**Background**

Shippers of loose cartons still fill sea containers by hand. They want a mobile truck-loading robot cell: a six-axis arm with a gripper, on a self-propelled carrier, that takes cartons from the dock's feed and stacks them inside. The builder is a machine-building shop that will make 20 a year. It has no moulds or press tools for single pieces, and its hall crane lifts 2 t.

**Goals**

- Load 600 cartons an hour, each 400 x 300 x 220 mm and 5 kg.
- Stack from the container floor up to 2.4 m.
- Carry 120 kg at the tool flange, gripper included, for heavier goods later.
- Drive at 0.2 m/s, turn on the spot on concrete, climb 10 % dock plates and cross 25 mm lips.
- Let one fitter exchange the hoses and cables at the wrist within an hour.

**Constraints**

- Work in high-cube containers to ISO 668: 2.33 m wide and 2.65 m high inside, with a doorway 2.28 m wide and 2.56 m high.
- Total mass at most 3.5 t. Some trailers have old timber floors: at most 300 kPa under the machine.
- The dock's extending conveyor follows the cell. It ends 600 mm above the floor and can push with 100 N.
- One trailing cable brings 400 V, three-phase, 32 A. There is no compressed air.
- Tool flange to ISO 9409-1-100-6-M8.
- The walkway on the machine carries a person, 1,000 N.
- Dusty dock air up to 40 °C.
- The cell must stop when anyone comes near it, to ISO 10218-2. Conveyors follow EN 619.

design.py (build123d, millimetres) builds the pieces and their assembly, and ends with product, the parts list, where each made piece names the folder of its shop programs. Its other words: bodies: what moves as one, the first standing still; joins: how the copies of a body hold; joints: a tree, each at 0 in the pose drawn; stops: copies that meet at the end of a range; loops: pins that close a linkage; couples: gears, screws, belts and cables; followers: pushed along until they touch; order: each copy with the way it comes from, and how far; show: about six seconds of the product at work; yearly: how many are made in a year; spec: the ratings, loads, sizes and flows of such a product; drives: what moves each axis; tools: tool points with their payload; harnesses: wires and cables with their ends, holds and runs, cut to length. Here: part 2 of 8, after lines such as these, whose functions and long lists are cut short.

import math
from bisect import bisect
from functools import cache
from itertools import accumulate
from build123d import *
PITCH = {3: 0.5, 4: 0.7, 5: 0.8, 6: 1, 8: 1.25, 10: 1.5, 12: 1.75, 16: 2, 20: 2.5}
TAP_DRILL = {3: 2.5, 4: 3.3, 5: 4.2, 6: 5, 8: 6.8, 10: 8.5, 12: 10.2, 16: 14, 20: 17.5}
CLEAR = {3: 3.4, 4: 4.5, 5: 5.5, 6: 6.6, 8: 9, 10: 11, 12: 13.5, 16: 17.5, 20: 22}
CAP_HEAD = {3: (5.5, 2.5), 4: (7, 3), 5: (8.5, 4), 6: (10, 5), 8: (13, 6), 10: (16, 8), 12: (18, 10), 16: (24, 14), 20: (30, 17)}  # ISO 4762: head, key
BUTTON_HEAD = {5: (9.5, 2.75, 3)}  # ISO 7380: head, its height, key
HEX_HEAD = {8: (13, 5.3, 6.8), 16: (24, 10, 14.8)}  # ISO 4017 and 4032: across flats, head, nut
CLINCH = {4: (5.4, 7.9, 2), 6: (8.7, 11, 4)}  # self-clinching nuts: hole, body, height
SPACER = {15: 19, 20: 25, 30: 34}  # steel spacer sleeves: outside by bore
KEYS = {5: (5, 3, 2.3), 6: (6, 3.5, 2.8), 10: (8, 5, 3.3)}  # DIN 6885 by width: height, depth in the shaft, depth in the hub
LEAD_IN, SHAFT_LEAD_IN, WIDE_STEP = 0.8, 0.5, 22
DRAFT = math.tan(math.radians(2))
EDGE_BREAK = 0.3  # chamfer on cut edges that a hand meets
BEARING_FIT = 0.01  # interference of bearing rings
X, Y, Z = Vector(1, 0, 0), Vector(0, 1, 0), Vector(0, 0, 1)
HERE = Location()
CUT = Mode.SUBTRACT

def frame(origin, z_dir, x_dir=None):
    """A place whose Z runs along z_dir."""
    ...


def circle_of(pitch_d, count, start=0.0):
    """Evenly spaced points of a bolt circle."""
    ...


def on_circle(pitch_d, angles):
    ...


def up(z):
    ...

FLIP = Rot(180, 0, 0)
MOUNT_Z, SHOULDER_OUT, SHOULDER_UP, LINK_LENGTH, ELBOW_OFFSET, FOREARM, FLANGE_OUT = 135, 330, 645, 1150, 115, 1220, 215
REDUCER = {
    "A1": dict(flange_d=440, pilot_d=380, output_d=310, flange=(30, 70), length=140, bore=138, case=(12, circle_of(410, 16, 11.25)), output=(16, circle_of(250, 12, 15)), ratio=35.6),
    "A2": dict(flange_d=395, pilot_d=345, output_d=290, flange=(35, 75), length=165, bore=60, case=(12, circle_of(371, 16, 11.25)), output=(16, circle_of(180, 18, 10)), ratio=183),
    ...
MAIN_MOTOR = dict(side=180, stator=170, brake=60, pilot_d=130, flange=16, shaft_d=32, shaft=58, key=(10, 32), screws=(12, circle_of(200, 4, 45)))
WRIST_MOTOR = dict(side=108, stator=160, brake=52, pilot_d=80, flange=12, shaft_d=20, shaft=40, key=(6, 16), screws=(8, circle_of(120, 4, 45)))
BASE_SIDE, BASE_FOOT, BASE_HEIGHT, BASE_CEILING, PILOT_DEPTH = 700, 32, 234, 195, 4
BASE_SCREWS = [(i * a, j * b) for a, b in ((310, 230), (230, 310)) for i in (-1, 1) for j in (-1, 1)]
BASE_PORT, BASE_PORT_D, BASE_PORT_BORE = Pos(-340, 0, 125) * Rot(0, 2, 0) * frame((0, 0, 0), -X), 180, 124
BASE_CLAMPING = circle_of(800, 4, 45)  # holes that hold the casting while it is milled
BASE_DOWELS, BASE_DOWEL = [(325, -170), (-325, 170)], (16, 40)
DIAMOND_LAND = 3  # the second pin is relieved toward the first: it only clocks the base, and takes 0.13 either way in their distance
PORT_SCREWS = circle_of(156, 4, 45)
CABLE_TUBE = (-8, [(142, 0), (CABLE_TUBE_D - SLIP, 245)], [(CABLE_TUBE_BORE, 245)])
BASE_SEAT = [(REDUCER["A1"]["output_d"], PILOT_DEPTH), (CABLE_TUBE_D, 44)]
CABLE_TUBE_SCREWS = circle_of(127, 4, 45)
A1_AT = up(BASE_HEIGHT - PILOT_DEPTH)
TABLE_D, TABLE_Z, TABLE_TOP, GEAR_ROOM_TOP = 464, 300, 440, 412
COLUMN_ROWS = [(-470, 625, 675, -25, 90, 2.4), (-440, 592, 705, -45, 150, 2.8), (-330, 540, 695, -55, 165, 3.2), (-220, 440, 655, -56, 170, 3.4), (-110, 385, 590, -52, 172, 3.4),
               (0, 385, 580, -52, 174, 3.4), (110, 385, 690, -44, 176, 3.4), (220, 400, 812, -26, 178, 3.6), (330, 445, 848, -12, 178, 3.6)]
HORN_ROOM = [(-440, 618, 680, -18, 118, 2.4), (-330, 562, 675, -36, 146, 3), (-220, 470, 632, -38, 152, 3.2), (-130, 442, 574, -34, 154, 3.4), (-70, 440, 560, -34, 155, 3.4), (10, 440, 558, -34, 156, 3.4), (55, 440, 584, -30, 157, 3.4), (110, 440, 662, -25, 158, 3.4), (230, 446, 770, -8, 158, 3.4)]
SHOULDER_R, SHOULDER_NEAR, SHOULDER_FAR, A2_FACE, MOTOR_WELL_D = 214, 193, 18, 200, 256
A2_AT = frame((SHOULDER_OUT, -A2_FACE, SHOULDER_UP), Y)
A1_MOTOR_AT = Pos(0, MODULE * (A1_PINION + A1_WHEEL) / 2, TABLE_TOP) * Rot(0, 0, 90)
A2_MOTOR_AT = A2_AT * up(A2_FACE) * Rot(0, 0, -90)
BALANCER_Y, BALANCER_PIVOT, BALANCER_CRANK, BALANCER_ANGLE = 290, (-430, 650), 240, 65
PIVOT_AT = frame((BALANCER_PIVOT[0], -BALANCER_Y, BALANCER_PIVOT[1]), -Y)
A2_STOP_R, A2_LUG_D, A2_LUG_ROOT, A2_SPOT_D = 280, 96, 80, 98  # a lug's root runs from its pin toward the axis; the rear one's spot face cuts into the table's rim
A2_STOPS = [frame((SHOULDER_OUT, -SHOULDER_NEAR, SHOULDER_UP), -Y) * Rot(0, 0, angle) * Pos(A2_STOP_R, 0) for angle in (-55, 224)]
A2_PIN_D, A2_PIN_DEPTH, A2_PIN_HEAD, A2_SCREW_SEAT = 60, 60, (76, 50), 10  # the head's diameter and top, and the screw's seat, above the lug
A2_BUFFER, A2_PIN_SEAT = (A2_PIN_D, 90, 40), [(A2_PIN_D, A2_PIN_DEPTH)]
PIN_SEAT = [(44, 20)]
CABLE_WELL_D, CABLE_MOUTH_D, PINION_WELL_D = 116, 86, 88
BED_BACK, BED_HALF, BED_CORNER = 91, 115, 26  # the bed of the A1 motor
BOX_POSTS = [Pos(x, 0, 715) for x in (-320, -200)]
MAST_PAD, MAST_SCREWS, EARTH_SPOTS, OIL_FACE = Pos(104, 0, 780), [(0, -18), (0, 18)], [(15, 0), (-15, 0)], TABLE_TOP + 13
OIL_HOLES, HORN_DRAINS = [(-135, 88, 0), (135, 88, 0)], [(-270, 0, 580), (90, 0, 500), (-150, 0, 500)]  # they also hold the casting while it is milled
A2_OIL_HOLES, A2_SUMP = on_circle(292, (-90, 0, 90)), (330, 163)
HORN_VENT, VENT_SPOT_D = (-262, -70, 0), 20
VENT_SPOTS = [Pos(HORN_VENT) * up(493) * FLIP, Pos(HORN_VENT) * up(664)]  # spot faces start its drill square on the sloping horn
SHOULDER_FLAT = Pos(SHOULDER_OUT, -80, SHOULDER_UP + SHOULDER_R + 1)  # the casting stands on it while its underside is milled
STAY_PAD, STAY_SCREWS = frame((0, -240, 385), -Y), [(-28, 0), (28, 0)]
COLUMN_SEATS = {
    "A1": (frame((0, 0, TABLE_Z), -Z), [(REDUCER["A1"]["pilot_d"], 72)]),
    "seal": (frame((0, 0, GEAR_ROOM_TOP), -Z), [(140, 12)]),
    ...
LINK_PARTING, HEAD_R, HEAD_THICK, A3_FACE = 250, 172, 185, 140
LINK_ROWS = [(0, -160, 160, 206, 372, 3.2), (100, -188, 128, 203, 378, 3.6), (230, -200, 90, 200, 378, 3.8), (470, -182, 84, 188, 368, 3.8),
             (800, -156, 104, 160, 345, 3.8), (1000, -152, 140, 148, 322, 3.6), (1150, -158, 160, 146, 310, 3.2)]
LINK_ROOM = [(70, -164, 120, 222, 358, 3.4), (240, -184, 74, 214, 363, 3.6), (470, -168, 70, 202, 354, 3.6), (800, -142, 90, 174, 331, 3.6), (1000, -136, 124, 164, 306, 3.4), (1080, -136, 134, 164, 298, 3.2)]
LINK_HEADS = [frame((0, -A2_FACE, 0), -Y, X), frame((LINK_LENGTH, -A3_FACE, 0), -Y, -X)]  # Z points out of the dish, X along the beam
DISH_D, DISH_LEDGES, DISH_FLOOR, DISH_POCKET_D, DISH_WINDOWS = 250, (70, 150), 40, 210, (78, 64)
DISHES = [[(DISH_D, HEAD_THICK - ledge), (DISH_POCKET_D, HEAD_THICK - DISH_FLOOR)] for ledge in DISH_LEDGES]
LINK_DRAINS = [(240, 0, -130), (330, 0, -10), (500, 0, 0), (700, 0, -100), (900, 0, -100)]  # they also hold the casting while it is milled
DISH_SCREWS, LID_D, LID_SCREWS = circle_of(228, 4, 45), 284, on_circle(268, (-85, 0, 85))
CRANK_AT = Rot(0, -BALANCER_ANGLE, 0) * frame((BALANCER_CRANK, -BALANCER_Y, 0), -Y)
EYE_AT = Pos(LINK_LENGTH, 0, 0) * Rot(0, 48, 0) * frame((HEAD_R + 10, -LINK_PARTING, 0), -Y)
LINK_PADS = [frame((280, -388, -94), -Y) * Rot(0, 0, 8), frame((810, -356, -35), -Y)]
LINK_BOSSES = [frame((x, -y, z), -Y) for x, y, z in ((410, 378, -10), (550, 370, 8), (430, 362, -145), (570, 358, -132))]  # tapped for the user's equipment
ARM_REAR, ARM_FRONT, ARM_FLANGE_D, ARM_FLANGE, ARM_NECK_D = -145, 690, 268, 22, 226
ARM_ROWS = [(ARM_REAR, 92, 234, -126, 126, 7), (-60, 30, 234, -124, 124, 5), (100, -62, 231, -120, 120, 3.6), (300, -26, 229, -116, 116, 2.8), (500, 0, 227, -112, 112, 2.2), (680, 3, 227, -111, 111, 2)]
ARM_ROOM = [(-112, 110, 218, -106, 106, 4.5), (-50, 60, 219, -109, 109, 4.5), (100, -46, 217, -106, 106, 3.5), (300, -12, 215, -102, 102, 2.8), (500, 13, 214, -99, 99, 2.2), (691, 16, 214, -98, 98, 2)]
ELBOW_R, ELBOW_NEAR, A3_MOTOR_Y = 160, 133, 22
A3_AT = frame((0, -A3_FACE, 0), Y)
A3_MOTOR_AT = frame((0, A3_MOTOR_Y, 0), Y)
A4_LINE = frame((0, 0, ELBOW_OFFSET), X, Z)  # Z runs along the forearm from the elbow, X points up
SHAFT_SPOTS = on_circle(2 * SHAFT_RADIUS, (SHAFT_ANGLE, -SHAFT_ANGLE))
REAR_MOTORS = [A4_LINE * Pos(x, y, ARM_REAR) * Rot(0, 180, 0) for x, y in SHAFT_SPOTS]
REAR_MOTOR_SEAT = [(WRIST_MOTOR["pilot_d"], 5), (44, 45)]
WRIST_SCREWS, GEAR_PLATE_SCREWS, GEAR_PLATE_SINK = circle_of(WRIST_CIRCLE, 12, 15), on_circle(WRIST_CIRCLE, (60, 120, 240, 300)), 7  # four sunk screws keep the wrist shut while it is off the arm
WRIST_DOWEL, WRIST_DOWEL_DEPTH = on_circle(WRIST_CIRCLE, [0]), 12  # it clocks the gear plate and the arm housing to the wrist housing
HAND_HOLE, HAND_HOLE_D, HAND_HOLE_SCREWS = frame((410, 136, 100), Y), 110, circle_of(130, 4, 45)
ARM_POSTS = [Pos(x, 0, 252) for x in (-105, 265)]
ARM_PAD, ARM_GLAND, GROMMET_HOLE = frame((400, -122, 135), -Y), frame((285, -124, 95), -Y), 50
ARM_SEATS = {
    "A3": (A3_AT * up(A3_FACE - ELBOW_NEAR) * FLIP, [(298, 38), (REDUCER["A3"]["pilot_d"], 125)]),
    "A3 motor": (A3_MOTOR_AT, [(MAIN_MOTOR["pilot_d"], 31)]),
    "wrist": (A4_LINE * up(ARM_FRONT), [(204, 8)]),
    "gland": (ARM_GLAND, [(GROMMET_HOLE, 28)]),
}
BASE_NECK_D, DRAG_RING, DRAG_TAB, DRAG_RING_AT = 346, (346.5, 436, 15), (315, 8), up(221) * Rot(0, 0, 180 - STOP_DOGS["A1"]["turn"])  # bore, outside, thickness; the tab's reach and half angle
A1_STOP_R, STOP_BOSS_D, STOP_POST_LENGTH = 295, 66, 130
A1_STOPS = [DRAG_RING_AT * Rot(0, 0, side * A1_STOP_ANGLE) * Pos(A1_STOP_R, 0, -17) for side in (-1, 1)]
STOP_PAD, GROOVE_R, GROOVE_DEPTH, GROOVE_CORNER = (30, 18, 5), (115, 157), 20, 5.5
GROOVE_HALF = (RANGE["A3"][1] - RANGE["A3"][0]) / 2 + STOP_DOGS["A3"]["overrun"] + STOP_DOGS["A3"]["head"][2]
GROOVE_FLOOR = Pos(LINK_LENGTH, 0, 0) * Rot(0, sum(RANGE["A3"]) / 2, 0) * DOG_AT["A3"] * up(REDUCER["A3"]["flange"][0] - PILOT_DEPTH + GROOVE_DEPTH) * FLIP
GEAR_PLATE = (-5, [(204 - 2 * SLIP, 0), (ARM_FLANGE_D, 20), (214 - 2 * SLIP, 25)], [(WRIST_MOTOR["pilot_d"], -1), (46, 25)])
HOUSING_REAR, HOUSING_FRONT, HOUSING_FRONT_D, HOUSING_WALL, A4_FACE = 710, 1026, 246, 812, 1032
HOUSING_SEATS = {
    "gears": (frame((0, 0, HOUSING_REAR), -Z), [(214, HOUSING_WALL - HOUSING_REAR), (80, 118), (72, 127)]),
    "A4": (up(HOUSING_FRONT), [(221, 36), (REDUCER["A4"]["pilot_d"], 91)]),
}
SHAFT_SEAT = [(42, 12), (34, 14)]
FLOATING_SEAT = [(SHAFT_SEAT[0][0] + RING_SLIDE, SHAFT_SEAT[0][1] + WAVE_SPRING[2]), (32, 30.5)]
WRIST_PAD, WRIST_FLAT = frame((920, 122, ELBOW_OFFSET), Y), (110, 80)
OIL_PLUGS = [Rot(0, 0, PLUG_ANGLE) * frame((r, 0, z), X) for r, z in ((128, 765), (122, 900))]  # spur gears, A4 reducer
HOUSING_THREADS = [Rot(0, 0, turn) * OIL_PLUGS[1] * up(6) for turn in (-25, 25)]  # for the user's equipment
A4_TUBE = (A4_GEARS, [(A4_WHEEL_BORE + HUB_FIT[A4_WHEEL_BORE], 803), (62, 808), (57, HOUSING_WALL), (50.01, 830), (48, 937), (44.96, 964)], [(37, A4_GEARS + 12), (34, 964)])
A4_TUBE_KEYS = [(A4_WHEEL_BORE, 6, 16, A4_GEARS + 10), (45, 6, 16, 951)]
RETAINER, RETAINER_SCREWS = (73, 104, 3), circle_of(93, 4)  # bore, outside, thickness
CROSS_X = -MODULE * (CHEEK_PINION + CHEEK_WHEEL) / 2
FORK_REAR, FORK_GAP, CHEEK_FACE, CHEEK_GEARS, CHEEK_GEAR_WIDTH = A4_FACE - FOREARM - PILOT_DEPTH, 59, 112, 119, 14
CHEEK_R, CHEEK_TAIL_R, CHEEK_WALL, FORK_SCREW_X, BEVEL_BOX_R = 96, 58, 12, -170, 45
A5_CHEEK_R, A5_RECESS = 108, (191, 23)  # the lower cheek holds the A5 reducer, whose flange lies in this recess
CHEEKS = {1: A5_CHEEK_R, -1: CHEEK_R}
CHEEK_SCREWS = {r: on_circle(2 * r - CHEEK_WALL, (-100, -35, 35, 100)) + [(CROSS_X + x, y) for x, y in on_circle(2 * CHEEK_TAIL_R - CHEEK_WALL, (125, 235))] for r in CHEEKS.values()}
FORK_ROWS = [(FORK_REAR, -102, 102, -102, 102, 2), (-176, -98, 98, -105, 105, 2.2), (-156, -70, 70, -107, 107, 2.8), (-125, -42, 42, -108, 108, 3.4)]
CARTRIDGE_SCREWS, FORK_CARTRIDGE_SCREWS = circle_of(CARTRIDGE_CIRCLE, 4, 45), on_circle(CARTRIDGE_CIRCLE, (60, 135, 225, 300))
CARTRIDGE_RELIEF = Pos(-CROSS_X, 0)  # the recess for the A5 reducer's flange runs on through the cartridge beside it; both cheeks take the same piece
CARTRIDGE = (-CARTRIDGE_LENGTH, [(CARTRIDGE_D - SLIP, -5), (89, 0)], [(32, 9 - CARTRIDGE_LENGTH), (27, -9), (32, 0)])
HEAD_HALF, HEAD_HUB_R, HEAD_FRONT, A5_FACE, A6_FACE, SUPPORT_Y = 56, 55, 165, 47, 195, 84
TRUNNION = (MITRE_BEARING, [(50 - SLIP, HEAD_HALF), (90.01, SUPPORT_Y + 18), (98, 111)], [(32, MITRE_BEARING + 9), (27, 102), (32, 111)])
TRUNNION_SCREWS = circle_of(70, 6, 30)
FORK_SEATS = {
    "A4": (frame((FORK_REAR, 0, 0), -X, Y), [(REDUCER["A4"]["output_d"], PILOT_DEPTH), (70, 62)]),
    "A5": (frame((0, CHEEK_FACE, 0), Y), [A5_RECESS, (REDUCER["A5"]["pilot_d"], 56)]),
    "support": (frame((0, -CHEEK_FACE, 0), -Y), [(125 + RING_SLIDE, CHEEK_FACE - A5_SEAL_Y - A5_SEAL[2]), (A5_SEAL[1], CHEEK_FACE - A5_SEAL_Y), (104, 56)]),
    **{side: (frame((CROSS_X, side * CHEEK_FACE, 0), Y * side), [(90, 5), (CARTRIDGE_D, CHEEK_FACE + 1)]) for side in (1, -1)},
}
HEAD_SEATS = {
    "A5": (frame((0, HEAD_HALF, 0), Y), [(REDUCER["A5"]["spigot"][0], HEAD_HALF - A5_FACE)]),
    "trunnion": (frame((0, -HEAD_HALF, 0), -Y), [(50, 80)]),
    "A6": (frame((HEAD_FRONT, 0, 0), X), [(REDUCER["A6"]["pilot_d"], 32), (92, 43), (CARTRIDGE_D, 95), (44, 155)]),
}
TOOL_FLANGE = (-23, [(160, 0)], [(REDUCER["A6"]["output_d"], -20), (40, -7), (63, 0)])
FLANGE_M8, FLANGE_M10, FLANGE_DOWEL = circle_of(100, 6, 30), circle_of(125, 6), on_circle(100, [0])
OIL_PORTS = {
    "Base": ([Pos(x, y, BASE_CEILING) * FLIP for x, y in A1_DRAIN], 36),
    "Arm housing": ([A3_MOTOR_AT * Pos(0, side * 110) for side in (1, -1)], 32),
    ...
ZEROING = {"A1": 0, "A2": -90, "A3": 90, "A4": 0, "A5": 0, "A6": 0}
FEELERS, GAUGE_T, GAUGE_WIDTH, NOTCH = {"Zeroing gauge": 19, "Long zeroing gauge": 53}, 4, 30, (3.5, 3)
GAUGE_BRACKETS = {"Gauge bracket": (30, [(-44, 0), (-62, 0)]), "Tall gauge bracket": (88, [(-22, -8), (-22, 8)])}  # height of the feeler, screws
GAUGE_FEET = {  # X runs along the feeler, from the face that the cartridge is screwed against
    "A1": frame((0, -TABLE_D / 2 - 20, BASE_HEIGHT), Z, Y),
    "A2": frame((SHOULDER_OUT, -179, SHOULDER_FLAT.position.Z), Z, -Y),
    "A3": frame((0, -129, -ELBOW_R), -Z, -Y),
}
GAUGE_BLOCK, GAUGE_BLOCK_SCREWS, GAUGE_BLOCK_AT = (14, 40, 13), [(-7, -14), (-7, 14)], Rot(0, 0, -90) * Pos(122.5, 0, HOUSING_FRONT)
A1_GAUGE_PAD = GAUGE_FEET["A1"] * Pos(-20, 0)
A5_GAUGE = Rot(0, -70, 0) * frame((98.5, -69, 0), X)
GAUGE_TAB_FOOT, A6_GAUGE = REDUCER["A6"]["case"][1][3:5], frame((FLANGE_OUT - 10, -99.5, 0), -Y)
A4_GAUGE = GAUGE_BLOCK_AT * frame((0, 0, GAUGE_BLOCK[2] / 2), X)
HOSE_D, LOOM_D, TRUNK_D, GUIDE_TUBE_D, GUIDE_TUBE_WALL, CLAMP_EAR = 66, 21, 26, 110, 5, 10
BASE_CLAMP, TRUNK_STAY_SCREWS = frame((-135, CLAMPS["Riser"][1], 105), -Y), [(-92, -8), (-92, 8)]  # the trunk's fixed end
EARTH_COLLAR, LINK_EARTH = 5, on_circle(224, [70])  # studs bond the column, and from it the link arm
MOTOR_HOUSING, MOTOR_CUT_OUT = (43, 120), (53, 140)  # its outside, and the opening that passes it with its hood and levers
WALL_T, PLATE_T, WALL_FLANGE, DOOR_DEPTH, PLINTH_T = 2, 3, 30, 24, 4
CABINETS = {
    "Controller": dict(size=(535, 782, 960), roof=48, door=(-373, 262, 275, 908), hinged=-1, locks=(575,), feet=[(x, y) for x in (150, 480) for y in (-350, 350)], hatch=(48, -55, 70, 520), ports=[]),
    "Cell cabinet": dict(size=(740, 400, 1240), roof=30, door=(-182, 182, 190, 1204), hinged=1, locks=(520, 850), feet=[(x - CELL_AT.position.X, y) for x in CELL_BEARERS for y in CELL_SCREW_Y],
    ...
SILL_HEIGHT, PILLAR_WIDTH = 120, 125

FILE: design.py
SWITCH_AT, SWITCH_SIZE, SWITCH_SCREWS = frame((110, -25, 567), -X), (80, 70, 70), [(0, -43), (0, 43)]  # the main switch stands on a bracket behind its handle
EARTH_BAR, EARTH_BAR_SCREWS, EARTH_WAYS = Pos(-50, 104), [(0, -42), (0, 42)], range(-30, 31, 12)
LOW_VENTS = [(x, z) for x in (420, 440, 460) for z in (150, 330)]
VENTS = [(x, z) for x in range(100, 461, 18) for z in (620, 820)]  # the air leaves above the drives
FANS, FAN_SIZE, FAN_PORT_D, FAN_SCREWS = [(y, 150) for y in (-200, 200)], (172, 51), 146, circle_of(162, 2)
HOOD, HOOD_Z = (440, 680, 24), 270
HOLDER_Y, HOLDER_Z, HOLDER_WIDTH, HOLDER_T, HOLDER_SCREWS = -165, 715, 260, 4, [(y, z) for y in (-95, 95) for z in (40, 110)]
HOOK_D, HOOK_R, HOOK = 8, 16, (250, 70, 50, 130)  # drop, reach, rise, width
HOOK_STRAP, HOOK_STRAP_DROP = (16, 150, 3), 130
RATING_PLATE, RATING_PLATE_AT = (110, 72, 1.5), frame((80, -CABINETS["Controller"]["size"][1] / 2, 868), -Y)
PILLAR_CAP, PILLAR_CAP_AT = (56, 22), frame((-DOOR_DEPTH, PILLAR_WIDTH / 2, 740), -X)  # it blanks the place of a main switch; the cell's own switch serves the controller
CAMERA_ARM, CAMERA_ARM_LENGTH, CAMERA_Y, CAMERA_Z, CAMERA_SCREWS = (60, 80, 6), 275, -120, 1080, [(185, 0), (262, 0)]
COMPRESSOR, COMPRESSOR_SCREWS = (-995, -370), on_circle(160, (0, 120, 180))
COMPRESSOR_PORTS = {"power": frame((-22, 80, 230), Y), "air": frame((22, 80, 230), Y)}

# Units on the cabinets' back walls: (height, width, depth), place and earth stud (y, z), and the sockets under them from -y to +y
WALL_UNITS = {
    "Arm control": dict(cabinet="Controller", size=(580, 540, 500), place=(-40, 600), sockets={"motors": MOTOR_HOUSING, "data": 20, "pendant": 20, "bus": 14, "mains": 42}, inset={"motors": 14}, row=465, way_in=[X * 14]),
    "Switchgear": dict(cabinet="Cell cabinet", size=(200, 300, 130), place=(0, 500), earth=(110, 700), sockets={"arm": 42, "drives": 26, "mains": 42, "air": 26, "coils": 26}, row=80, way_in=[Z * 30, X * -120]),
    "Safety PLC": dict(cabinet="Cell cabinet", size=(160, 300, 260), place=(0, 980), sockets=dict.fromkeys(("arm", "drives", "tool", "diverter", "front", "scanner", "camera", "stop", "panel"), 14) | {"coils": 26}, row=230),
    "Vision computer": dict(cabinet="Cell cabinet", size=(90, 160, 70), place=(-70, 825), sockets={"camera": 14, "bus": 14}, row=45),
    "Drive unit": dict(cabinet="Drive box", size=(300, 480, 220), place=(-240, 590), earth=(110, 460), row=170,
                       sockets={"mains": 26, "bus": 14, "left": 26, "left resolver": 18, "right": 26, "right resolver": 18, "side belt": 18, "cross belt": 18}),
}


# Features: each works on the part that is being built


def rod(d, z0, z1, at=HERE, mode=Mode.ADD, spots=((0, 0),)):
    with Locations(*[at * Pos(x, y, (z0 + z1) / 2) for x, y in spots]):
        Cylinder(d / 2, abs(z1 - z0), mode=mode)


def block(x0, x1, y0, y1, z0, z1, at=HERE, mode=Mode.ADD, r=0):
    """A block; r rounds its edges along Z."""
    with BuildSketch(Plane(at * Pos((x0 + x1) / 2, (y0 + y1) / 2, z0))) as outline:
        RectangleRounded(abs(x1 - x0), abs(y1 - y0), r) if r else Rectangle(abs(x1 - x0), abs(y1 - y0))
    extrude(outline.sketch, z1 - z0, mode=mode)


def prism(points, z0, z1, at=HERE, mode=Mode.ADD, r=0):
    with BuildSketch(Plane(at * up(z0))) as outline:
        Polygon(*points, align=None)
        if r:
            fillet(outline.vertices(), r)
    extrude(outline.sketch, z1 - z0, dir=Plane(at).z_dir, mode=mode)


def turned(profile, at=HERE, mode=Mode.ADD):
    """Revolves corners (r, z) or (r, z, fillet) about the Z of at."""
    with BuildSketch(Plane(at * Plane.XZ.location)) as half:
        Polygon(*[p[:2] for p in profile], align=None)
        for r, z, radius in (p for p in profile if len(p) == 3):
            fillet(half.vertices().sort_by_distance((r, z, 0))[0], radius)
    revolve(half.sketch, Axis(at.position, Plane(at).z_dir), mode=mode)


def stepped(start, steps, side=1, lead=LEAD_IN):
    """The (r, z) line of a shaft (side 1) or bore (side -1) through steps (d, to z), with a lead-in on every free edge."""
    line, z = [], start
    for k, (d, to) in enumerate(steps):
        r = d / 2
        free = [not 0 <= j < len(steps) or side * (d - steps[j][0]) > 3 * lead for j in (k - 1, k + 1)]
        line += [(r - side * lead, z), (r, z + lead)] if free[0] else [(r, z)]
        line += [(r, to - lead), (r - side * lead, to)] if free[1] else [(r, to)]
        z = to
    return line


def shaft(start, outside, bore=(), at=HERE, lead=LEAD_IN):
    """A turned body from its outer and inner steps."""
    inner = stepped(start, bore, -1, lead) if bore else [(0, start), (0, outside[-1][1])]
    turned(stepped(start, outside, 1, lead) + inner[::-1], at)


def seat(at, steps):
    """A stepped bore (d, depth) under the face at, with a lead-in at its mouth and on each wide step."""
    line, top, above = [(0, 0)], 0, math.inf
    for d, depth in steps:
        line += [(d / 2 + LEAD_IN, -top), (d / 2, -top - LEAD_IN)] if above - d >= WIDE_STEP else [(d / 2, -top)]
        line.append((d / 2, -depth))
        top, above = depth, d
    turned(line + [(0, -top)], at, CUT)


def drilled(at, spots, d, depth):
    rod(d, -depth, 0, at, CUT, spots)


def blind(at, spots, d, depth):
    """Plain blind holes, with the drill's point."""
    for x, y in spots:
        turned([(0, 0), (d / 2, 0), (d / 2, -depth), (0, -depth - 0.3 * d)], at * Pos(x, y), CUT)


def tapped(at, spots, m, depth):
    """Blind threads under the face at; the tap drill runs two pitches deeper."""
    drilled(at, spots, m, depth)
    drilled(at, spots, TAP_DRILL[m], depth + 2 * PITCH[m])


def boss(at, d, height, r=0):
    """A drafted round boss whose top is the face at."""
    turned([(0, 0), (d / 2, 0, r) if r else (d / 2, 0), (d / 2 + height * DRAFT, -height), (0, -height)], at)


def pad(at, length, width, height):
    """A drafted oblong boss whose top is the face at."""
    with BuildSketch(Plane(at)) as top:
        RectangleRounded(length, width, 12)
    with BuildSketch(Plane(at * up(-height))) as root:
        RectangleRounded(length + height / 5, width + height / 5, 12 + height / 10)
    loft([root.sketch, top.sketch])


def slot(at, length, width, z0, z1, mode=CUT):
    with BuildSketch(Plane(at * up(z0))) as outline:
        SlotOverall(length, width)
    extrude(outline.sketch, z1 - z0, mode=mode)


def sector(r0, r1, half, beyond=0):
    """Part of a ring, half degrees to each side of +X; beyond moves its ends on, parallel to themselves."""
    ends = [half + math.degrees(math.asin(beyond / r)) for r in (r0, r1)]
    arcs = [Edge.make_three_point_arc(*on_circle(2 * r, (-end, 0, end))) for r, end in zip((r0, r1), ends)]
    return Face(Wire([*arcs, *[Edge.make_line(arcs[0] @ t, arcs[1] @ t) for t in (0, 1)]]))


def key_place(d, width, z):
    """The middle of a keyseat's floor, on the +X side of a shaft."""
    return frame((d / 2 - KEYS[width][1], 0, z), X, Z)


def keyseat(d, width, length, z):
    slot(key_place(d, width, z), length, width, 0, 10)


def keyway(d, width, z0, z1):
    block(0, d / 2 + KEYS[width][2], -width / 2, width / 2, z0, z1, mode=CUT)


def teeth(module, count, z0, z1, backlash=0.12):
    """A 20 degree involute spur gear with a tooth on +X."""
    pitch_r, angle = module * count / 2, math.radians(20)
    base_r, tip_r, root_r = pitch_r * math.cos(angle), pitch_r + module, pitch_r - 1.25 * module
    involute = lambda a: math.tan(a) - a
    half = lambda r: (math.pi * module / 2 - backlash) / (2 * pitch_r) + involute(angle) - involute(math.acos(min(base_r / r, 1)))
    point = lambda r, a: (r * math.cos(a), r * math.sin(a))
    low = max(base_r, root_r)
    radii, edges = (low, (low + tip_r) / 2, tip_r), []
    for k in range(count):
        a, step = 2 * math.pi * k / count, 2 * math.pi / count
        for side in (-1, 1):
            edges.append(Edge.make_three_point_arc(*[point(r, a + side * half(r)) for r in radii]))
            if low > root_r:
                edges.append(Edge.make_line(point(root_r, a + side * half(low)), point(low, a + side * half(low))))
        edges.append(Edge.make_line(point(tip_r, a - half(tip_r)), point(tip_r, a + half(tip_r))))
        edges.append(Edge.make_line(point(root_r, a + half(low)), point(root_r, a + step - half(low))))
    extrude(up(z0) * Face(Wire(edges)), z1 - z0, dir=Z)
    for z, inward in ((z0, 1), (z1, -1)):
        turned([(tip_r - 2 * LEAD_IN, z - inward * LEAD_IN), (tip_r + LEAD_IN, z + 2 * inward * LEAD_IN), (tip_r + LEAD_IN, z - inward * LEAD_IN)], Rot(0, 0, 180 / count), CUT)


def folded(line, t, z0, z1, at=HERE):
    """Sheet of thickness t on the left of a line of corners, bent with an inside radius of 1.5 t, from z0 to z1."""
    points = [Vector(*p) for p in line]
    ways = [(b - a).normalized() for a, b in zip(points, points[1:])]
    pairs = list(zip([ways[0], *ways], [*ways, ways[-1]]))
    other = [p + Z.cross(a + b) * (t / (1 + a.dot(b))) for p, (a, b) in zip(points, pairs)]
    with BuildSketch(Plane(at * up(z0))) as edge:
        Polygon(*points, *other[::-1], align=None)
        for p, q, (a, b) in list(zip(points, other, pairs))[1:-1]:
            inside, outside = (q, p) if a.cross(b).Z > 0 else (p, q)
            fillet(edge.vertices().sort_by_distance(inside)[0], 1.5 * t)
            fillet(edge.vertices().sort_by_distance(outside)[0], 2.5 * t)
    extrude(edge.sketch, z1 - z0, dir=Plane(at).z_dir)


def break_edges(t):
    """Breaks both edges of every cut made so far through sheet or plate of thickness t."""
    across = lambda edge: math.isclose(edge.length, t, abs_tol=1e-3)
    cuts = [face for face in faces() if any(map(across, face.edges()))]
    chamfer([edge for face in cuts for edge in face.edges() if not across(edge)], EDGE_BREAK)


def tray(length, width, depth, t):
    """A tray centred on Z, its underside at z = 0, with four flanges and relieved corners."""
    for long, wide, turn in ((length, width, 0), (width, length, 90)):
        reach = wide / 2 - 3 * t
        folded([(-long / 2, depth), (-long / 2, 0), (long / 2, 0), (long / 2, depth)], t, -reach, reach, Rot(0, 0, turn) * Plane.XZ.location)


def box_tube(section, length):
    """Hollow section (width, height, wall) along X from 0."""
    w, h, wall = section
    block(-w / 2, w / 2, -h / 2, h / 2, 0, length, Plane.YZ.location, r=2 * wall)
    block(wall - w / 2, w / 2 - wall, wall - h / 2, h / 2 - wall, 0, length, Plane.YZ.location, CUT, r=wall)


def cast_section(x, z0, z1, far, near, n, parting):
    """A casting's outline across X: z0 to z1 high, from y = -far to -near, n for how full it is, drafted from y = -parting."""
    z, half, edges = (z0 + z1) / 2, (z1 - z0) / 2, []
    for deep in (near - parting, far - parting):
        lean = 1.5 * DRAFT * abs(deep)
        turns = [k * math.pi / 200 for k in range(201)]
        rise = [abs(math.sin(t)) ** (2 / n) if 0 < k < 200 else 0 for k, t in enumerate(turns)]
        fine = [(-parting - deep * r, z + (half - lean * r) * math.copysign(abs(math.cos(t)) ** (2 / n), math.cos(t))) for t, r in zip(turns, rise)]
        run = [0, *accumulate(math.dist(a, b) for a, b in zip(fine, fine[1:]))]
        spots = [(bisect(run, run[-1] * k / 12) - 1, run[-1] * k / 12) for k in range(1, 12)]
        between = [[a + (b - a) * (s - run[i]) / (run[i + 1] - run[i]) for a, b in zip(fine[i], fine[i + 1])] for i, s in spots]
        ways = [Vector(0, -way * deep, -lean).normalized() * (run[-1] / 12) for way in (1, -1)]
        edges.append(Edge.make_spline([Vector(x, *p) for p in (fine[0], *between, fine[-1])], ways, parameters=list(range(13)), scale=False))
    return Wire(edges)


def flowing(rows, parting=0, count=20):
    """A smooth body through rows (x, z0, z1, far, near, n), lofted at even steps on curves that never overshoot them."""
    steps = [math.hypot(b[0] - a[0], max(abs(v - u) for u, v in zip(a[1:5], b[1:5]))) for a, b in zip(rows, rows[1:])]
    rates = [[(v - u) / h for u, v in zip(a, b)] for a, b, h in zip(rows, rows[1:], steps)]
    slopes = [rates[0], *([2 * p * q / (p + q) if p * q > 0 else 0 for p, q in zip(a, b)] for a, b in zip(rates, rates[1:])), rates[-1]]
    sections = []
    for i in range(count):
        s, k = i * sum(steps) / (count - 1), 0
        while k < len(steps) - 1 and s > steps[k]:
            s, k = s - steps[k], k + 1
        t, h = s / steps[k], steps[k]
        row = [(1 + 2 * t) * (1 - t) ** 2 * a + t * (1 - t) ** 2 * h * p + t * t * (3 - 2 * t) * b + t * t * (t - 1) * h * q for a, b, p, q in zip(rows[k], rows[k + 1], slopes[k], slopes[k + 1])]
        sections.append(cast_section(*row, parting))
    return Solid.make_loft(sections)


def faceted(rows, sides=16):
    """A core through the same kind of rows, made of flats."""
    rings, turn = [], 2 * math.pi / sides
    for x, z0, z1, far, near, n in rows:
        q, normals = n / (n - 1), circle_of(2, sides)
        flats = [(c, s, (abs(c * (far if c > 0 else near)) ** q + abs(s * (z1 - z0 - 4) / 2) ** q) ** (1 / q)) for c, s in normals]
        rings.append([(x, (g * s1 - h * s0) / math.sin(turn), (z0 + z1) / 2 + (h * c0 - g * c1) / math.sin(turn)) for (c0, s0, g), (c1, s1, h) in zip(flats, flats[1:] + flats[:1])])
    walls = [(a[k - 1], a[k], b[k], b[k - 1]) for a, b in zip(rings, rings[1:]) for k in range(sides)]
    return Solid(Shell([Face(Wire.make_polygon(outline)) for outline in (rings[0], rings[-1], *walls)]))


# Standard parts


def make_screw(m, length):
    head, key = CAP_HEAD[m]
    with BuildPart() as screw:
        turned([(0, -length), (m / 2, -length), (m / 2, 0), (head / 2, 0), (head / 2, 0.9 * m), (head / 2 - 0.1 * m, m), (0, m)])
        prism(circle_of(key / math.cos(math.pi / 6), 6), 0.45 * m, m, mode=CUT)
    return screw.part


def make_button_screw(m, length):
    head, high, key = BUTTON_HEAD[m]
    with BuildPart() as screw:
        turned([(0, -length), (m / 2, -length), (m / 2, 0), (head / 2, 0), (head / 2, high, high - 0.4), (0, high)])
        prism(circle_of(key / math.cos(math.pi / 6), 6), 0.8, high, mode=CUT)
    return screw.part


def make_knob_screw(m, length):
    with BuildPart() as knob:
        turned([(0, -length), (m / 2, -length), (m / 2, 0), (7, 0), (7, 9), (16, 11), (16, 20, 3), (0, 20)])
        rod(10, 0, 20, mode=CUT, spots=circle_of(36, 6, 30))
    return knob.part


def make_hex_bolt(m, length):
    flats, head, _ = HEX_HEAD[m]
    with BuildPart() as bolt:
        rod(m, -length, 0)
        prism(circle_of(flats / math.cos(math.pi / 6), 6), 0, head)
    return bolt.part


def make_nut(m):
    flats, _, high = HEX_HEAD[m]
    with BuildPart() as nut:
        prism(circle_of(flats / math.cos(math.pi / 6), 6), 0, high)
        rod(m, 0, high, mode=CUT)
    return nut.part


def make_clinch_nut(m):
    hole, body, high = CLINCH[m]
    with BuildPart() as nut:
        turned([(m / 2, -0.9), (hole / 2, -0.9), (hole / 2, 0), (body / 2, 0), (body / 2, high), (m / 2, high)])
    return nut.part


def make_spacer(bore, length):
    return make_ring(bore + 0.2, SPACER[bore], length)


def make_ring(bore, outside, width):
    with BuildPart() as ring:
        rod(outside, 0, width)
        rod(bore, 0, width, mode=CUT)
    return ring.part


def make_bearing_ring(bore, outside, width, inner):
    race, groove = bore / 2 + 0.16 * (outside - bore) + (0 if inner else 0.03), width / 12
    seat_r = (bore - BEARING_FIT if inner else outside + BEARING_FIT) / 2
    with BuildPart() as ring:
        turned([(seat_r, 0), (race, 0), (race, 4 * groove), (race - groove, width / 2), (race, 8 * groove), (race, width), (seat_r, width)])
    return ring.part


def make_key(width, length):
    with BuildPart() as key:
        slot(HERE, length, width, 0, KEYS[width][0], Mode.ADD)
    return key.part


def make_dowel(d, length):
    with BuildPart() as dowel:
        shaft(0, [(d, length)], lead=0.5)
    return dowel.part


def make_diamond_pin():
    """Round where it is pressed in; above, two lands are left on its Y sides."""
    d, length = BASE_DOWEL
    with BuildPart() as pin:
        add(make_dowel(d, length))
        for turn in (0, 180):
            prism([(DIAMOND_LAND / 2, d / 2), (0.38 * d, 0), (DIAMOND_LAND / 2, -d / 2), (d, -d / 2), (d, d / 2)], length / 2, length, Rot(0, 0, turn), CUT)
    return pin.part


# Arm castings


def reducer_face(at, axis, depth):
    """The threads that take a reducer's case."""
    m, spots = REDUCER[axis]["case"]
    tapped(at, spots, m, depth)


def motor_face(at, motor, depth):
    m, spots = motor["screws"]
    tapped(at, spots, m, depth)


def pin_socket(at, steps=PIN_SEAT):
    seat(at, steps)
    tapped(at * up(-steps[0][1]), [(0, 0)], 16, 32)


def oil_ports(piece):
    mouths, depth = OIL_PORTS[piece]
    for at in mouths:
        rod(8, -depth, 3, at, CUT)


def gauge_on(bracket):
    """The cartridge's place on its bracket; Z points away from the notch."""
    return frame((0, 0, GAUGE_BRACKETS[bracket][0]), -X)


def notch(at, piece="Zeroing gauge"):
    """The notch under the feeler of a gauge that stands at at."""
    d, deep = NOTCH
    blind(at * up(2 - FEELERS[piece]), [(0, 0)], d, deep + 3)


@cache
def base_skin():
    with BuildPart() as skin:
        with BuildSketch() as foot:
            RectangleRounded(BASE_SIDE, BASE_SIDE, 90)
        extrude(foot.sketch, BASE_FOOT, taper=2)
        turned([(0, 10), (325, 10), (322, BASE_FOOT + 3), (295, BASE_FOOT + 6, 20), (250, 180, 60), (178, BASE_HEIGHT - 12), (176, BASE_HEIGHT), (0, BASE_HEIGHT)])
        with BuildSketch(Plane(BASE_PORT)) as port:
            Polygon((-110, -100), (95, -90), (95, 90), (-110, 100), align=None)
            fillet(port.vertices().group_by(Axis.X)[-1], 70)
        extrude(port.sketch, -170)
        boss(A1_GAUGE_PAD, 40, BASE_HEIGHT - BASE_FOOT / 2)
        for at in A1_STOPS:
            pad(at * Pos((STOP_BOSS_D - STOP_POST_LENGTH) / 2, 0), STOP_POST_LENGTH, STOP_BOSS_D, at.position.Z - BASE_FOOT / 2)
    return skin.part


@cache
def base_room():
    with BuildPart() as room:
        turned([(0, -1), (288, -1), (236, 165, 50), (190, BASE_CEILING, 20), (0, BASE_CEILING)])
        rod(BASE_PORT_BORE, -160, 1, BASE_PORT)
    return room.part


def make_base():
    with BuildPart() as base:
        add(base_skin())
        add(base_room(), mode=CUT)
        seat(up(BASE_HEIGHT), BASE_SEAT)
        neck, ledge = BASE_NECK_D / 2, DRAG_RING_AT.position.Z
        turned([(neck, ledge), (neck + 10, ledge), (neck + 10, BASE_HEIGHT), (neck - LEAD_IN, BASE_HEIGHT), (neck, BASE_HEIGHT - LEAD_IN)], mode=CUT)
        for at in A1_STOPS:
            pin_socket(at)
        drilled(A1_AT, REDUCER["A1"]["output"][1], CLEAR[16], 45)
        drilled(up(BASE_FOOT), BASE_SCREWS, 40, 2)
        drilled(up(BASE_FOOT), BASE_SCREWS, CLEAR[20], BASE_FOOT)
        tapped(up(BASE_CEILING) * FLIP, CABLE_TUBE_SCREWS, 6, 15)
        drilled(up(BASE_FOOT), BASE_CLAMPING, 9, BASE_FOOT)
        tapped(BASE_PORT, PORT_SCREWS, 6, 15)
        drilled(up(BASE_FOOT), BASE_DOWELS, BASE_DOWEL[0] + 0.05, BASE_FOOT)
        tapped(up(BASE_CEILING) * FLIP, TRUNK_STAY_SCREWS, 6, 15)
        tapped(GAUGE_FEET["A1"], GAUGE_BRACKETS["Tall gauge bracket"][1], 5, 10)
        oil_ports("Base")
    return base.part


@cache
def column_skin():
    with BuildPart() as skin:
        turned([(0, TABLE_Z), (TABLE_D / 2, TABLE_Z), (TABLE_D / 2, TABLE_TOP + 10, 16), (0, TABLE_TOP + 22)])
        add(flowing(COLUMN_ROWS))
        turned([(0, -SHOULDER_NEAR), (SHOULDER_R, -SHOULDER_NEAR), (SHOULDER_R + 7, 0), (SHOULDER_R + 3, SHOULDER_FAR, 14), (0, SHOULDER_FAR)], A2_AT * up(A2_FACE))
        turned([(0, -1), (MOTOR_WELL_D / 2 - 2, -1), (MOTOR_WELL_D / 2 + 60, 50), (0, 50)], A2_MOTOR_AT * up(4), CUT)
        turned([(0, 0), (40, 0), (49, -BALANCER_Y), (46, -BALANCER_Y - 30, 12), (0, -BALANCER_Y - 30)], PIVOT_AT)
        for post in BOX_POSTS:
            rod(36, -90, 0, post)
        rod(64, -170, 0, MAST_PAD)
        turned([(0, TABLE_TOP), (CABLE_MOUTH_D / 2 + 12, TABLE_TOP), (CABLE_MOUTH_D / 2 + 12, 568, 5), (0, 576)], Rot(0, 0, -90))
        pad(STAY_PAD, 96, 44, 40)
        for at in A2_STOPS:
            with BuildSketch(Plane(at * Pos(-A2_LUG_ROOT / 2, 0))) as lug:
                SlotCenterToCenter(A2_LUG_ROOT, A2_LUG_D)
            extrude(lug.sketch, -SHOULDER_NEAR, taper=-2)
        pad(frame((0, 254, TABLE_TOP - 44), Y), 186, 92, 70)
    return skin.part


@cache
def column_room():
    with BuildPart() as room:
        add(faceted(HORN_ROOM))
        rod(2 * SHOULDER_R - 4, -50, 300, A2_AT, CUT)
        rod(A2_LUG_D, -A2_PIN_DEPTH - 52, 0, A2_STOPS[1], CUT)
        rod(44, -200, -64, PIVOT_AT * Pos(14, 0))
        turned([(0, TABLE_Z + 20), (180, TABLE_Z + 20), (180, TABLE_Z + 76), (205, TABLE_Z + 82), (205, GEAR_ROOM_TOP - 6), (199, GEAR_ROOM_TOP), (CABLE_WELL_D / 2, GEAR_ROOM_TOP), (CABLE_WELL_D / 2, TABLE_TOP + 3), (CABLE_MOUTH_D / 2, TABLE_TOP + 10), (CABLE_MOUTH_D / 2, 700), (0, 700)], Rot(0, 0, 20))
        rod(PINION_WELL_D, -62, -4, A1_MOTOR_AT)
    return room.part

def make_column():
    with BuildPart() as column:
        add(column_skin())
        add(column_room(), mode=CUT)
        rod(MOTOR_WELL_D, 0, 10, A2_MOTOR_AT, CUT)
        block(-60, 60, -120, 120, 0, 10, SHOULDER_FLAT, CUT)
        block(-BED_BACK, BED_BACK + BED_CORNER, -BED_HALF, BED_HALF, 0, 30, A1_MOTOR_AT, CUT, r=BED_CORNER)
        for at, steps in COLUMN_SEATS.values():
            seat(at, steps)
        reducer_face(COLUMN_SEATS["A1"][0], "A1", 24)
        reducer_face(A2_AT * up(REDUCER["A2"]["flange"][1]) * FLIP, "A2", 24)
        motor_face(A1_MOTOR_AT, MAIN_MOTOR, 18)
        motor_face(A2_MOTOR_AT, MAIN_MOTOR, 22)
        rod(8, GEAR_ROOM_TOP - 5, TABLE_TOP + 25, mode=CUT, spots=[p[:2] for p in OIL_HOLES])
        rod(9, 440, 720, mode=CUT, spots=[HORN_VENT[:2]])
        for at in VENT_SPOTS:
            rod(VENT_SPOT_D, 0, 30, at, CUT)
        for drain in HORN_DRAINS:
            rod(9, -80, 190, frame(drain, -Y), CUT)
        drilled(COLUMN_SEATS["A2"][0], [(0, 0)], *A2_SUMP)
        drilled(A2_AT * up(A2_FACE + SHOULDER_FAR), A2_OIL_HOLES, 8, 60)
        pin_socket(PIVOT_AT)
        for at in A2_STOPS:
            rod(A2_SPOT_D, 0, A2_BUFFER[2], at, CUT)
            pin_socket(at, A2_PIN_SEAT)
        for post in BOX_POSTS:
            tapped(post, [(0, 0)], 8, 18)
        tapped(MAST_PAD, MAST_SCREWS, 8, 18)
        tapped(MAST_PAD, EARTH_SPOTS, 6, 14)
        tapped(STAY_PAD, STAY_SCREWS, 8, 18)
        tapped(GAUGE_FEET["A2"], GAUGE_BRACKETS["Gauge bracket"][1], 5, 10)
        notch(Rot(0, 0, -ZEROING["A1"]) * GAUGE_FEET["A1"] * gauge_on("Tall gauge bracket"))
    return column.part


@cache
def link_skin():
    with BuildPart() as skin:
        add(flowing(LINK_ROWS, LINK_PARTING))
        for head in LINK_HEADS:
            parting = LINK_PARTING + head.position.Y
            turned([(0, -PILOT_DEPTH), (HEAD_R - 6, -PILOT_DEPTH), (HEAD_R, parting), (HEAD_R - 20, HEAD_THICK, 10), (0, HEAD_THICK)], head)
        parting = LINK_PARTING - BALANCER_Y
        for face in (0, 2 * parting):
            with BuildSketch(Plane(CRANK_AT * up(parting))) as lug:
                Polygon((-130, -92), (125, 0), (-130, 92), align=None)
                fillet(lug.vertices().sort_by(Axis.X)[-1], 42)
            extrude(lug.sketch, face - parting, taper=3)
        turned([(0, -12), (33, -12, 5), (35, 0), (33, 12, 5), (0, 12)], EYE_AT)
        for at in LINK_PADS:
            pad(at, 44, 118, 45)
        for at in LINK_BOSSES:
            boss(at, 34, 40, 3)
    return skin.part


@cache
def link_room():
    """The hollow of the beam, and the cable window from it into each dish."""
    with BuildPart() as room:
        add(flowing(LINK_ROOM, LINK_PARTING + 10, 12))
        for head, sill in zip(LINK_HEADS, DISH_WINDOWS):
            turned([(0, -10), (152, -10), (143, HEAD_THICK), (0, HEAD_THICK)], head * Rot(0, 0, 180), CUT)
            block(-55, 55, sill, sill + 74, 90, 215, head * Plane.YZ.location, r=28)
    return room.part


def make_link_arm():
    with BuildPart() as link:
        add(link_skin())
        add(link_room(), mode=CUT)
        for head, axis, dish, ledge in zip(LINK_HEADS, ("A2", "A3"), DISHES, DISH_LEDGES):
            seat(head * up(-PILOT_DEPTH) * FLIP, [(REDUCER[axis]["output_d"], PILOT_DEPTH)])
            seat(head * up(HEAD_THICK), dish)
            drilled(head * up(DISH_FLOOR), REDUCER[axis]["output"][1], CLEAR[16], DISH_FLOOR)
            tapped(head * up(ledge), DISH_SCREWS, 6, 14)
        for drain in LINK_DRAINS:
            rod(9, 0, 420, frame(drain, -Y), CUT)
        tapped(LINK_HEADS[0] * up(HEAD_THICK), LID_SCREWS, 6, 12)
        tapped(LINK_HEADS[0] * up(DISH_LEDGES[0]), LINK_EARTH, 6, 14)
        pin_socket(CRANK_AT)
        with BuildSketch(Plane(GROOVE_FLOOR)) as groove:
            add(sector(*GROOVE_R, GROOVE_HALF, STOP_PAD[2]))
            fillet(groove.vertices(), GROOVE_CORNER)
        extrude(groove.sketch, GROOVE_DEPTH, dir=Y, mode=CUT)
        drilled(EYE_AT * up(12), [(8, 0)], 24, 24)
        notch(Rot(0, -ZEROING["A2"], 0) * Pos(-SHOULDER_OUT, 0, -SHOULDER_UP) * GAUGE_FEET["A2"] * gauge_on("Gauge bracket"))
        notch(Pos(LINK_LENGTH, 0, 0) * Rot(0, ZEROING["A3"], 0) * GAUGE_FEET["A3"] * gauge_on("Gauge bracket"))
        for at in LINK_PADS:
            tapped(at, clamp_screws(HOSE_D), 6, 14)
        for at in LINK_BOSSES:
            tapped(at, [(0, 0)], 8, 10)
    return link.part


@cache
def arm_skin():
    with BuildPart() as skin:
        add(flowing(ARM_ROWS))
        turned([(0, -ELBOW_NEAR), (ELBOW_R, -ELBOW_NEAR), (ELBOW_R + 5, 0), (ELBOW_R + 4, A3_MOTOR_Y, 18), (0, A3_MOTOR_Y)], frame((0, 0, 0), Y))
        turned([(0, -70), (104, -70), (ARM_NECK_D / 2, -ARM_FLANGE - 8), (ARM_NECK_D / 2, -ARM_FLANGE), (ARM_FLANGE_D / 2, -ARM_FLANGE), (ARM_FLANGE_D / 2, 0), (0, 0)], ARM_SEATS["wrist"][0] * Rot(0, 0, 90))
        turned([(0, 0), (MOTOR_WELL_D / 2 + 1, 0), (MOTOR_WELL_D / 2 + 5, 110), (0, 110)], A3_MOTOR_AT * Rot(0, 0, 120), CUT)
        boss(HAND_HOLE, 150, 80)
        pad(ARM_PAD, 44, 118, 45)
        boss(ARM_GLAND, 72, 30)
        for post in ARM_POSTS:
            rod(50, -35, 0, post)
    return skin.part


@cache
def arm_room():
    with BuildPart() as room:
        add(flowing(ARM_ROOM))
        turned([(0, -140), (164, -140), (164, -82), (149, -76), (146, -55), (146, 140), (0, 140)], frame((0, 0, 0), Y, -Z), CUT)
        rod(HAND_HOLE_D, -80, 1, HAND_HOLE)
        rod(GROMMET_HOLE - 6, -40, 1, ARM_GLAND)
    return room.part


def make_arm_housing():
    with BuildPart() as arm:
        add(arm_skin())
        add(arm_room(), mode=CUT)
        for at, steps in ARM_SEATS.values():
            seat(at, steps)
        reducer_face(A3_AT * up(REDUCER["A3"]["flange"][1]) * FLIP, "A3", 24)
        motor_face(A3_MOTOR_AT, MAIN_MOTOR, 22)
        for at in REAR_MOTORS:
            seat(at, REAR_MOTOR_SEAT)
            motor_face(at, WRIST_MOTOR, 16)
        drilled(ARM_SEATS["wrist"][0], WRIST_SCREWS, CLEAR[10], ARM_FLANGE)
        drilled(ARM_SEATS["wrist"][0], WRIST_DOWEL, 8.05, ARM_FLANGE)
        tapped(HAND_HOLE, HAND_HOLE_SCREWS, 5, 10)
        tapped(ARM_PAD, clamp_screws(HOSE_D), 6, 15)
        block(-76, 10, -40, 40, 0, 10, GAUGE_FEET["A3"], CUT)
        tapped(GAUGE_FEET["A3"], GAUGE_BRACKETS["Gauge bracket"][1], 5, 10)
        oil_ports("Arm housing")
        for post in ARM_POSTS:
            tapped(post, [(0, 0)], 12, 24)
    return arm.part


@cache
def housing_skin():
    with BuildPart() as skin:
        turned([(0, HOUSING_REAR), (ARM_FLANGE_D / 2, HOUSING_REAR), (HOUSING_FRONT_D / 2, HOUSING_FRONT), (0, HOUSING_FRONT)])
    return skin.part


@cache
def housing_room():
    with BuildPart() as room:
        turned([(0, HOUSING_WALL + 24), (102, HOUSING_WALL + 24, 10), (102, 925, 10), (80, 945), (0, 945)])
    return room.part


def make_wrist_housing():
    with BuildPart() as housing:
        add(housing_skin())
        add(housing_room(), mode=CUT)
        for at, steps in HOUSING_SEATS.values():
            seat(at, steps)
        for x, y in SHAFT_SPOTS:
            seat(Pos(x, y, HOUSING_WALL) * FLIP, SHAFT_SEAT)
        tapped(HOUSING_SEATS["gears"][0], WRIST_SCREWS, 10, 22)
        tapped(HOUSING_SEATS["gears"][0], GEAR_PLATE_SCREWS, 6, 15)
        drilled(HOUSING_SEATS["gears"][0], WRIST_DOWEL, 8, WRIST_DOWEL_DEPTH)
        for at in HOUSING_THREADS:
            tapped(at, [(0, 0)], 8, 12)
        tapped(up(HOUSING_WALL) * FLIP, RETAINER_SCREWS, 4, 11)
        reducer_face(up(A4_FACE - REDUCER["A4"]["flange"][1]), "A4", 18)
        for at in OIL_PLUGS:
            rod(30, 0, 10, at, CUT)
            drilled(at, [(0, 0)], 16, 24)
        oil_ports("Wrist housing")
        flat, (long, wide) = A4_LINE.inverse() * WRIST_PAD, WRIST_FLAT
        block(-long / 2, long / 2, -wide / 2, wide / 2, 0, 10, flat, CUT)
        tapped(flat, STAY_SCREWS, 8, 12)
        tapped(GAUGE_BLOCK_AT, GAUGE_BLOCK_SCREWS, 4, 10)
    return housing.part


def cheek_outline(inset, at, r=CHEEK_R):
    """The outline of a cheek of the fork, round its two gears."""
    big, small = r - inset, CHEEK_TAIL_R - inset
    slope = math.acos((big - small) / CROSS_X)
    a, b = (big * math.cos(slope), big * math.sin(slope)), (CROSS_X + small * math.cos(slope), small * math.sin(slope))
    c, d = (b[0], -b[1]), (a[0], -a[1])
    return at * Face(Wire([Edge.make_three_point_arc(d, (big, 0), a), Edge.make_line(a, b), Edge.make_three_point_arc(b, (CROSS_X - small, 0), c), Edge.make_line(c, d)]))


@cache
def fork_skin():
    with BuildPart() as skin:
        for side, r in CHEEKS.items():
            loft([cheek_outline(-3.5, frame((0, 0, 0), Y), r), cheek_outline(0, frame((0, side * CHEEK_FACE, 0), Y), r)], ruled=True)
        add(flowing(FORK_ROWS, count=10))
    return skin.part


@cache
def fork_throat():
    """The room in which the head swings; it leaves the bevel box standing."""
    with BuildPart() as throat:
        prism([(120, -115), (120, 115), (-168, 115), (-168, 88), (-138, 30), (-138, -30), (-168, -88), (-168, -115)], -FORK_GAP, FORK_GAP, Plane.XZ.location)
        rod(2 * BEVEL_BOX_R, -FORK_GAP, FORK_GAP, frame((CROSS_X, 0, 0), Y, -X), CUT)
    return throat.part


def make_wrist_fork():
    with BuildPart() as fork:
        add(fork_skin())
        add(fork_throat(), mode=CUT)
        for side, r in CHEEKS.items():
            face = frame((0, side * CHEEK_FACE, 0), Y * side)
            tapped(face, CHEEK_SCREWS[r], 5, 11)
            tapped(FORK_SEATS[side][0] * up(-5), FORK_CARTRIDGE_SCREWS, 5, 13)
        for at, steps in FORK_SEATS.values():
            seat(at, steps)
        reducer_face(frame((0, A5_FACE + REDUCER["A5"]["flange"][0], 0), Y), "A5", 19)
        heads = frame((FORK_SCREW_X, 0, 0), X, Y)
        rod(18, 0, 50, heads, CUT, REDUCER["A4"]["output"][1])
        drilled(heads, REDUCER["A4"]["output"][1], CLEAR[10], 20)
        oil_ports("Wrist fork")
        rod(8, -14, 2, A5_GAUGE, CUT)
        drilled(A5_GAUGE, [(0, 0)], TAP_DRILL[8], 49)
        notch(Rot(-ZEROING["A4"], 0, 0) * Pos(-FOREARM, 0, -ELBOW_OFFSET) * A4_LINE * A4_GAUGE)
    return fork.part


@cache
def head_skin():
    with BuildPart() as skin:
        turned([(0, -HEAD_HALF), (HEAD_HUB_R, -HEAD_HALF), (HEAD_HUB_R + 2, 0), (HEAD_HUB_R, HEAD_HALF), (0, HEAD_HALF)], frame((0, 0, 0), Y, -X))
        turned([(0, 0), (50, 0), (50, A5_CHEEK_R, 20), (75, 133, 12), (75, HEAD_FRONT), (0, HEAD_FRONT)], frame((0, 0, 0), X))
    return skin.part


def make_wrist_head():
    with BuildPart() as head:
        add(head_skin())
        for at, steps in HEAD_SEATS.values():
            seat(at, steps)
        tapped(frame((0, A5_FACE, 0), Y), REDUCER["A5"]["output"][1], 10, 19)
        tapped(HEAD_SEATS["trunnion"][0], TRUNNION_SCREWS, 8, 17)
        reducer_face(HEAD_SEATS["A6"][0], "A6", 16)
        tapped(HEAD_SEATS["A6"][0] * up(-43), CARTRIDGE_SCREWS, 5, 13)
        oil_ports("Wrist head")
    return head.part


# Arm: turned pieces, gears and covers


def make_turned(steps):
    with BuildPart() as piece:
        shaft(*steps)
    return piece.part


def make_cable_tube():
    with BuildPart() as tube:
        shaft(*CABLE_TUBE)
        drilled(HERE, CABLE_TUBE_SCREWS, CLEAR[6], 8)
    return tube.part


def make_gear_plate():
    with BuildPart() as plate:
        shaft(*GEAR_PLATE)
        drilled(up(20), WRIST_SCREWS, CLEAR[10], 20)
        drilled(up(20), GEAR_PLATE_SCREWS, CLEAR[6], 20)
        drilled(FLIP, GEAR_PLATE_SCREWS, 11, GEAR_PLATE_SINK)
        drilled(up(20), WRIST_DOWEL, 8.02, 20)
        for x, y in SHAFT_SPOTS:
            seat(Pos(x, y, 25), FLOATING_SEAT)
        motor_face(up(-5) * FLIP * Rot(0, 0, 45), WRIST_MOTOR, 16)
    return plate.part


def make_a4_tube():
    with BuildPart() as tube:
        shaft(*A4_TUBE)
        for place in A4_TUBE_KEYS:
            keyseat(*place)
    return tube.part


def shaft_steps(sizes):
    return sizes.get("steps", [(sizes["d"], sizes["ends"][1])])


def shaft_keys(sizes):
    """Each key as (shaft diameter, width, length, z)."""
    return [(next(d for d, to in shaft_steps(sizes) if to > place[2]), *place) for place in sizes["keys"]]


def make_keyed_shaft(sizes):
    start, end = sizes["ends"]
    with BuildPart() as keyed:
        shaft(start, shaft_steps(sizes), lead=SHAFT_LEAD_IN)
        if "bore" in sizes:
            rod(sizes["bore"], start, end, mode=CUT)
        if "relief" in sizes:
            drilled(up(end), [(0, 0)], *sizes["relief"])
        if "thread" in sizes:
            tapped(up(end), [(0, 0)], *sizes["thread"])
        for place in shaft_keys(sizes):
            keyseat(*place)
    return keyed.part


def make_bearing_retainer():
    with BuildPart() as retainer:
        add(make_ring(*RETAINER))
        drilled(up(RETAINER[2]), RETAINER_SCREWS, CLEAR[4], RETAINER[2])
    return retainer.part


def make_bearing_cartridge(steps=CARTRIDGE, spots=FORK_CARTRIDGE_SCREWS, relieved=True):
    with BuildPart() as cartridge:
        shaft(*steps)
        drilled(HERE, spots, CLEAR[5], 5)
        if relieved:
            drilled(CARTRIDGE_RELIEF, [(0, 0)], *A5_RECESS)
    return cartridge.part


def make_trunnion():
    with BuildPart() as trunnion:
        shaft(*TRUNNION)
        drilled(up(111), TRUNNION_SCREWS, 14, 9)
        drilled(up(111), TRUNNION_SCREWS, CLEAR[8], 111 - HEAD_HALF)
        notch(frame((0, 0, 0), -Y).inverse() * Rot(0, -ZEROING["A5"], 0) * A5_GAUGE, "Long zeroing gauge")
    return trunnion.part


def make_tool_flange():
    with BuildPart() as flange:
        shaft(*TOOL_FLANGE)
        drilled(HERE, REDUCER["A6"]["output"][1], 14, 9)
        drilled(HERE, REDUCER["A6"]["output"][1], CLEAR[8], 20)
        tapped(HERE, FLANGE_M8, 8, 13)
        drilled(HERE, FLANGE_M10, 10, 23)
        drilled(HERE, FLANGE_DOWEL, 8, 10)
        notch(frame((FLANGE_OUT, 0, 0), X).inverse() * Rot(-ZEROING["A6"], 0, 0) * A6_GAUGE)
    return flange.part


def dog_screws(axis):
    """The two screws of a reducer's case that hold its dog, in the dog's axes."""
    spots = REDUCER[axis]["case"][1]
    return on_circle(2 * math.hypot(*spots[0]), (-180 / len(spots), 180 / len(spots)))
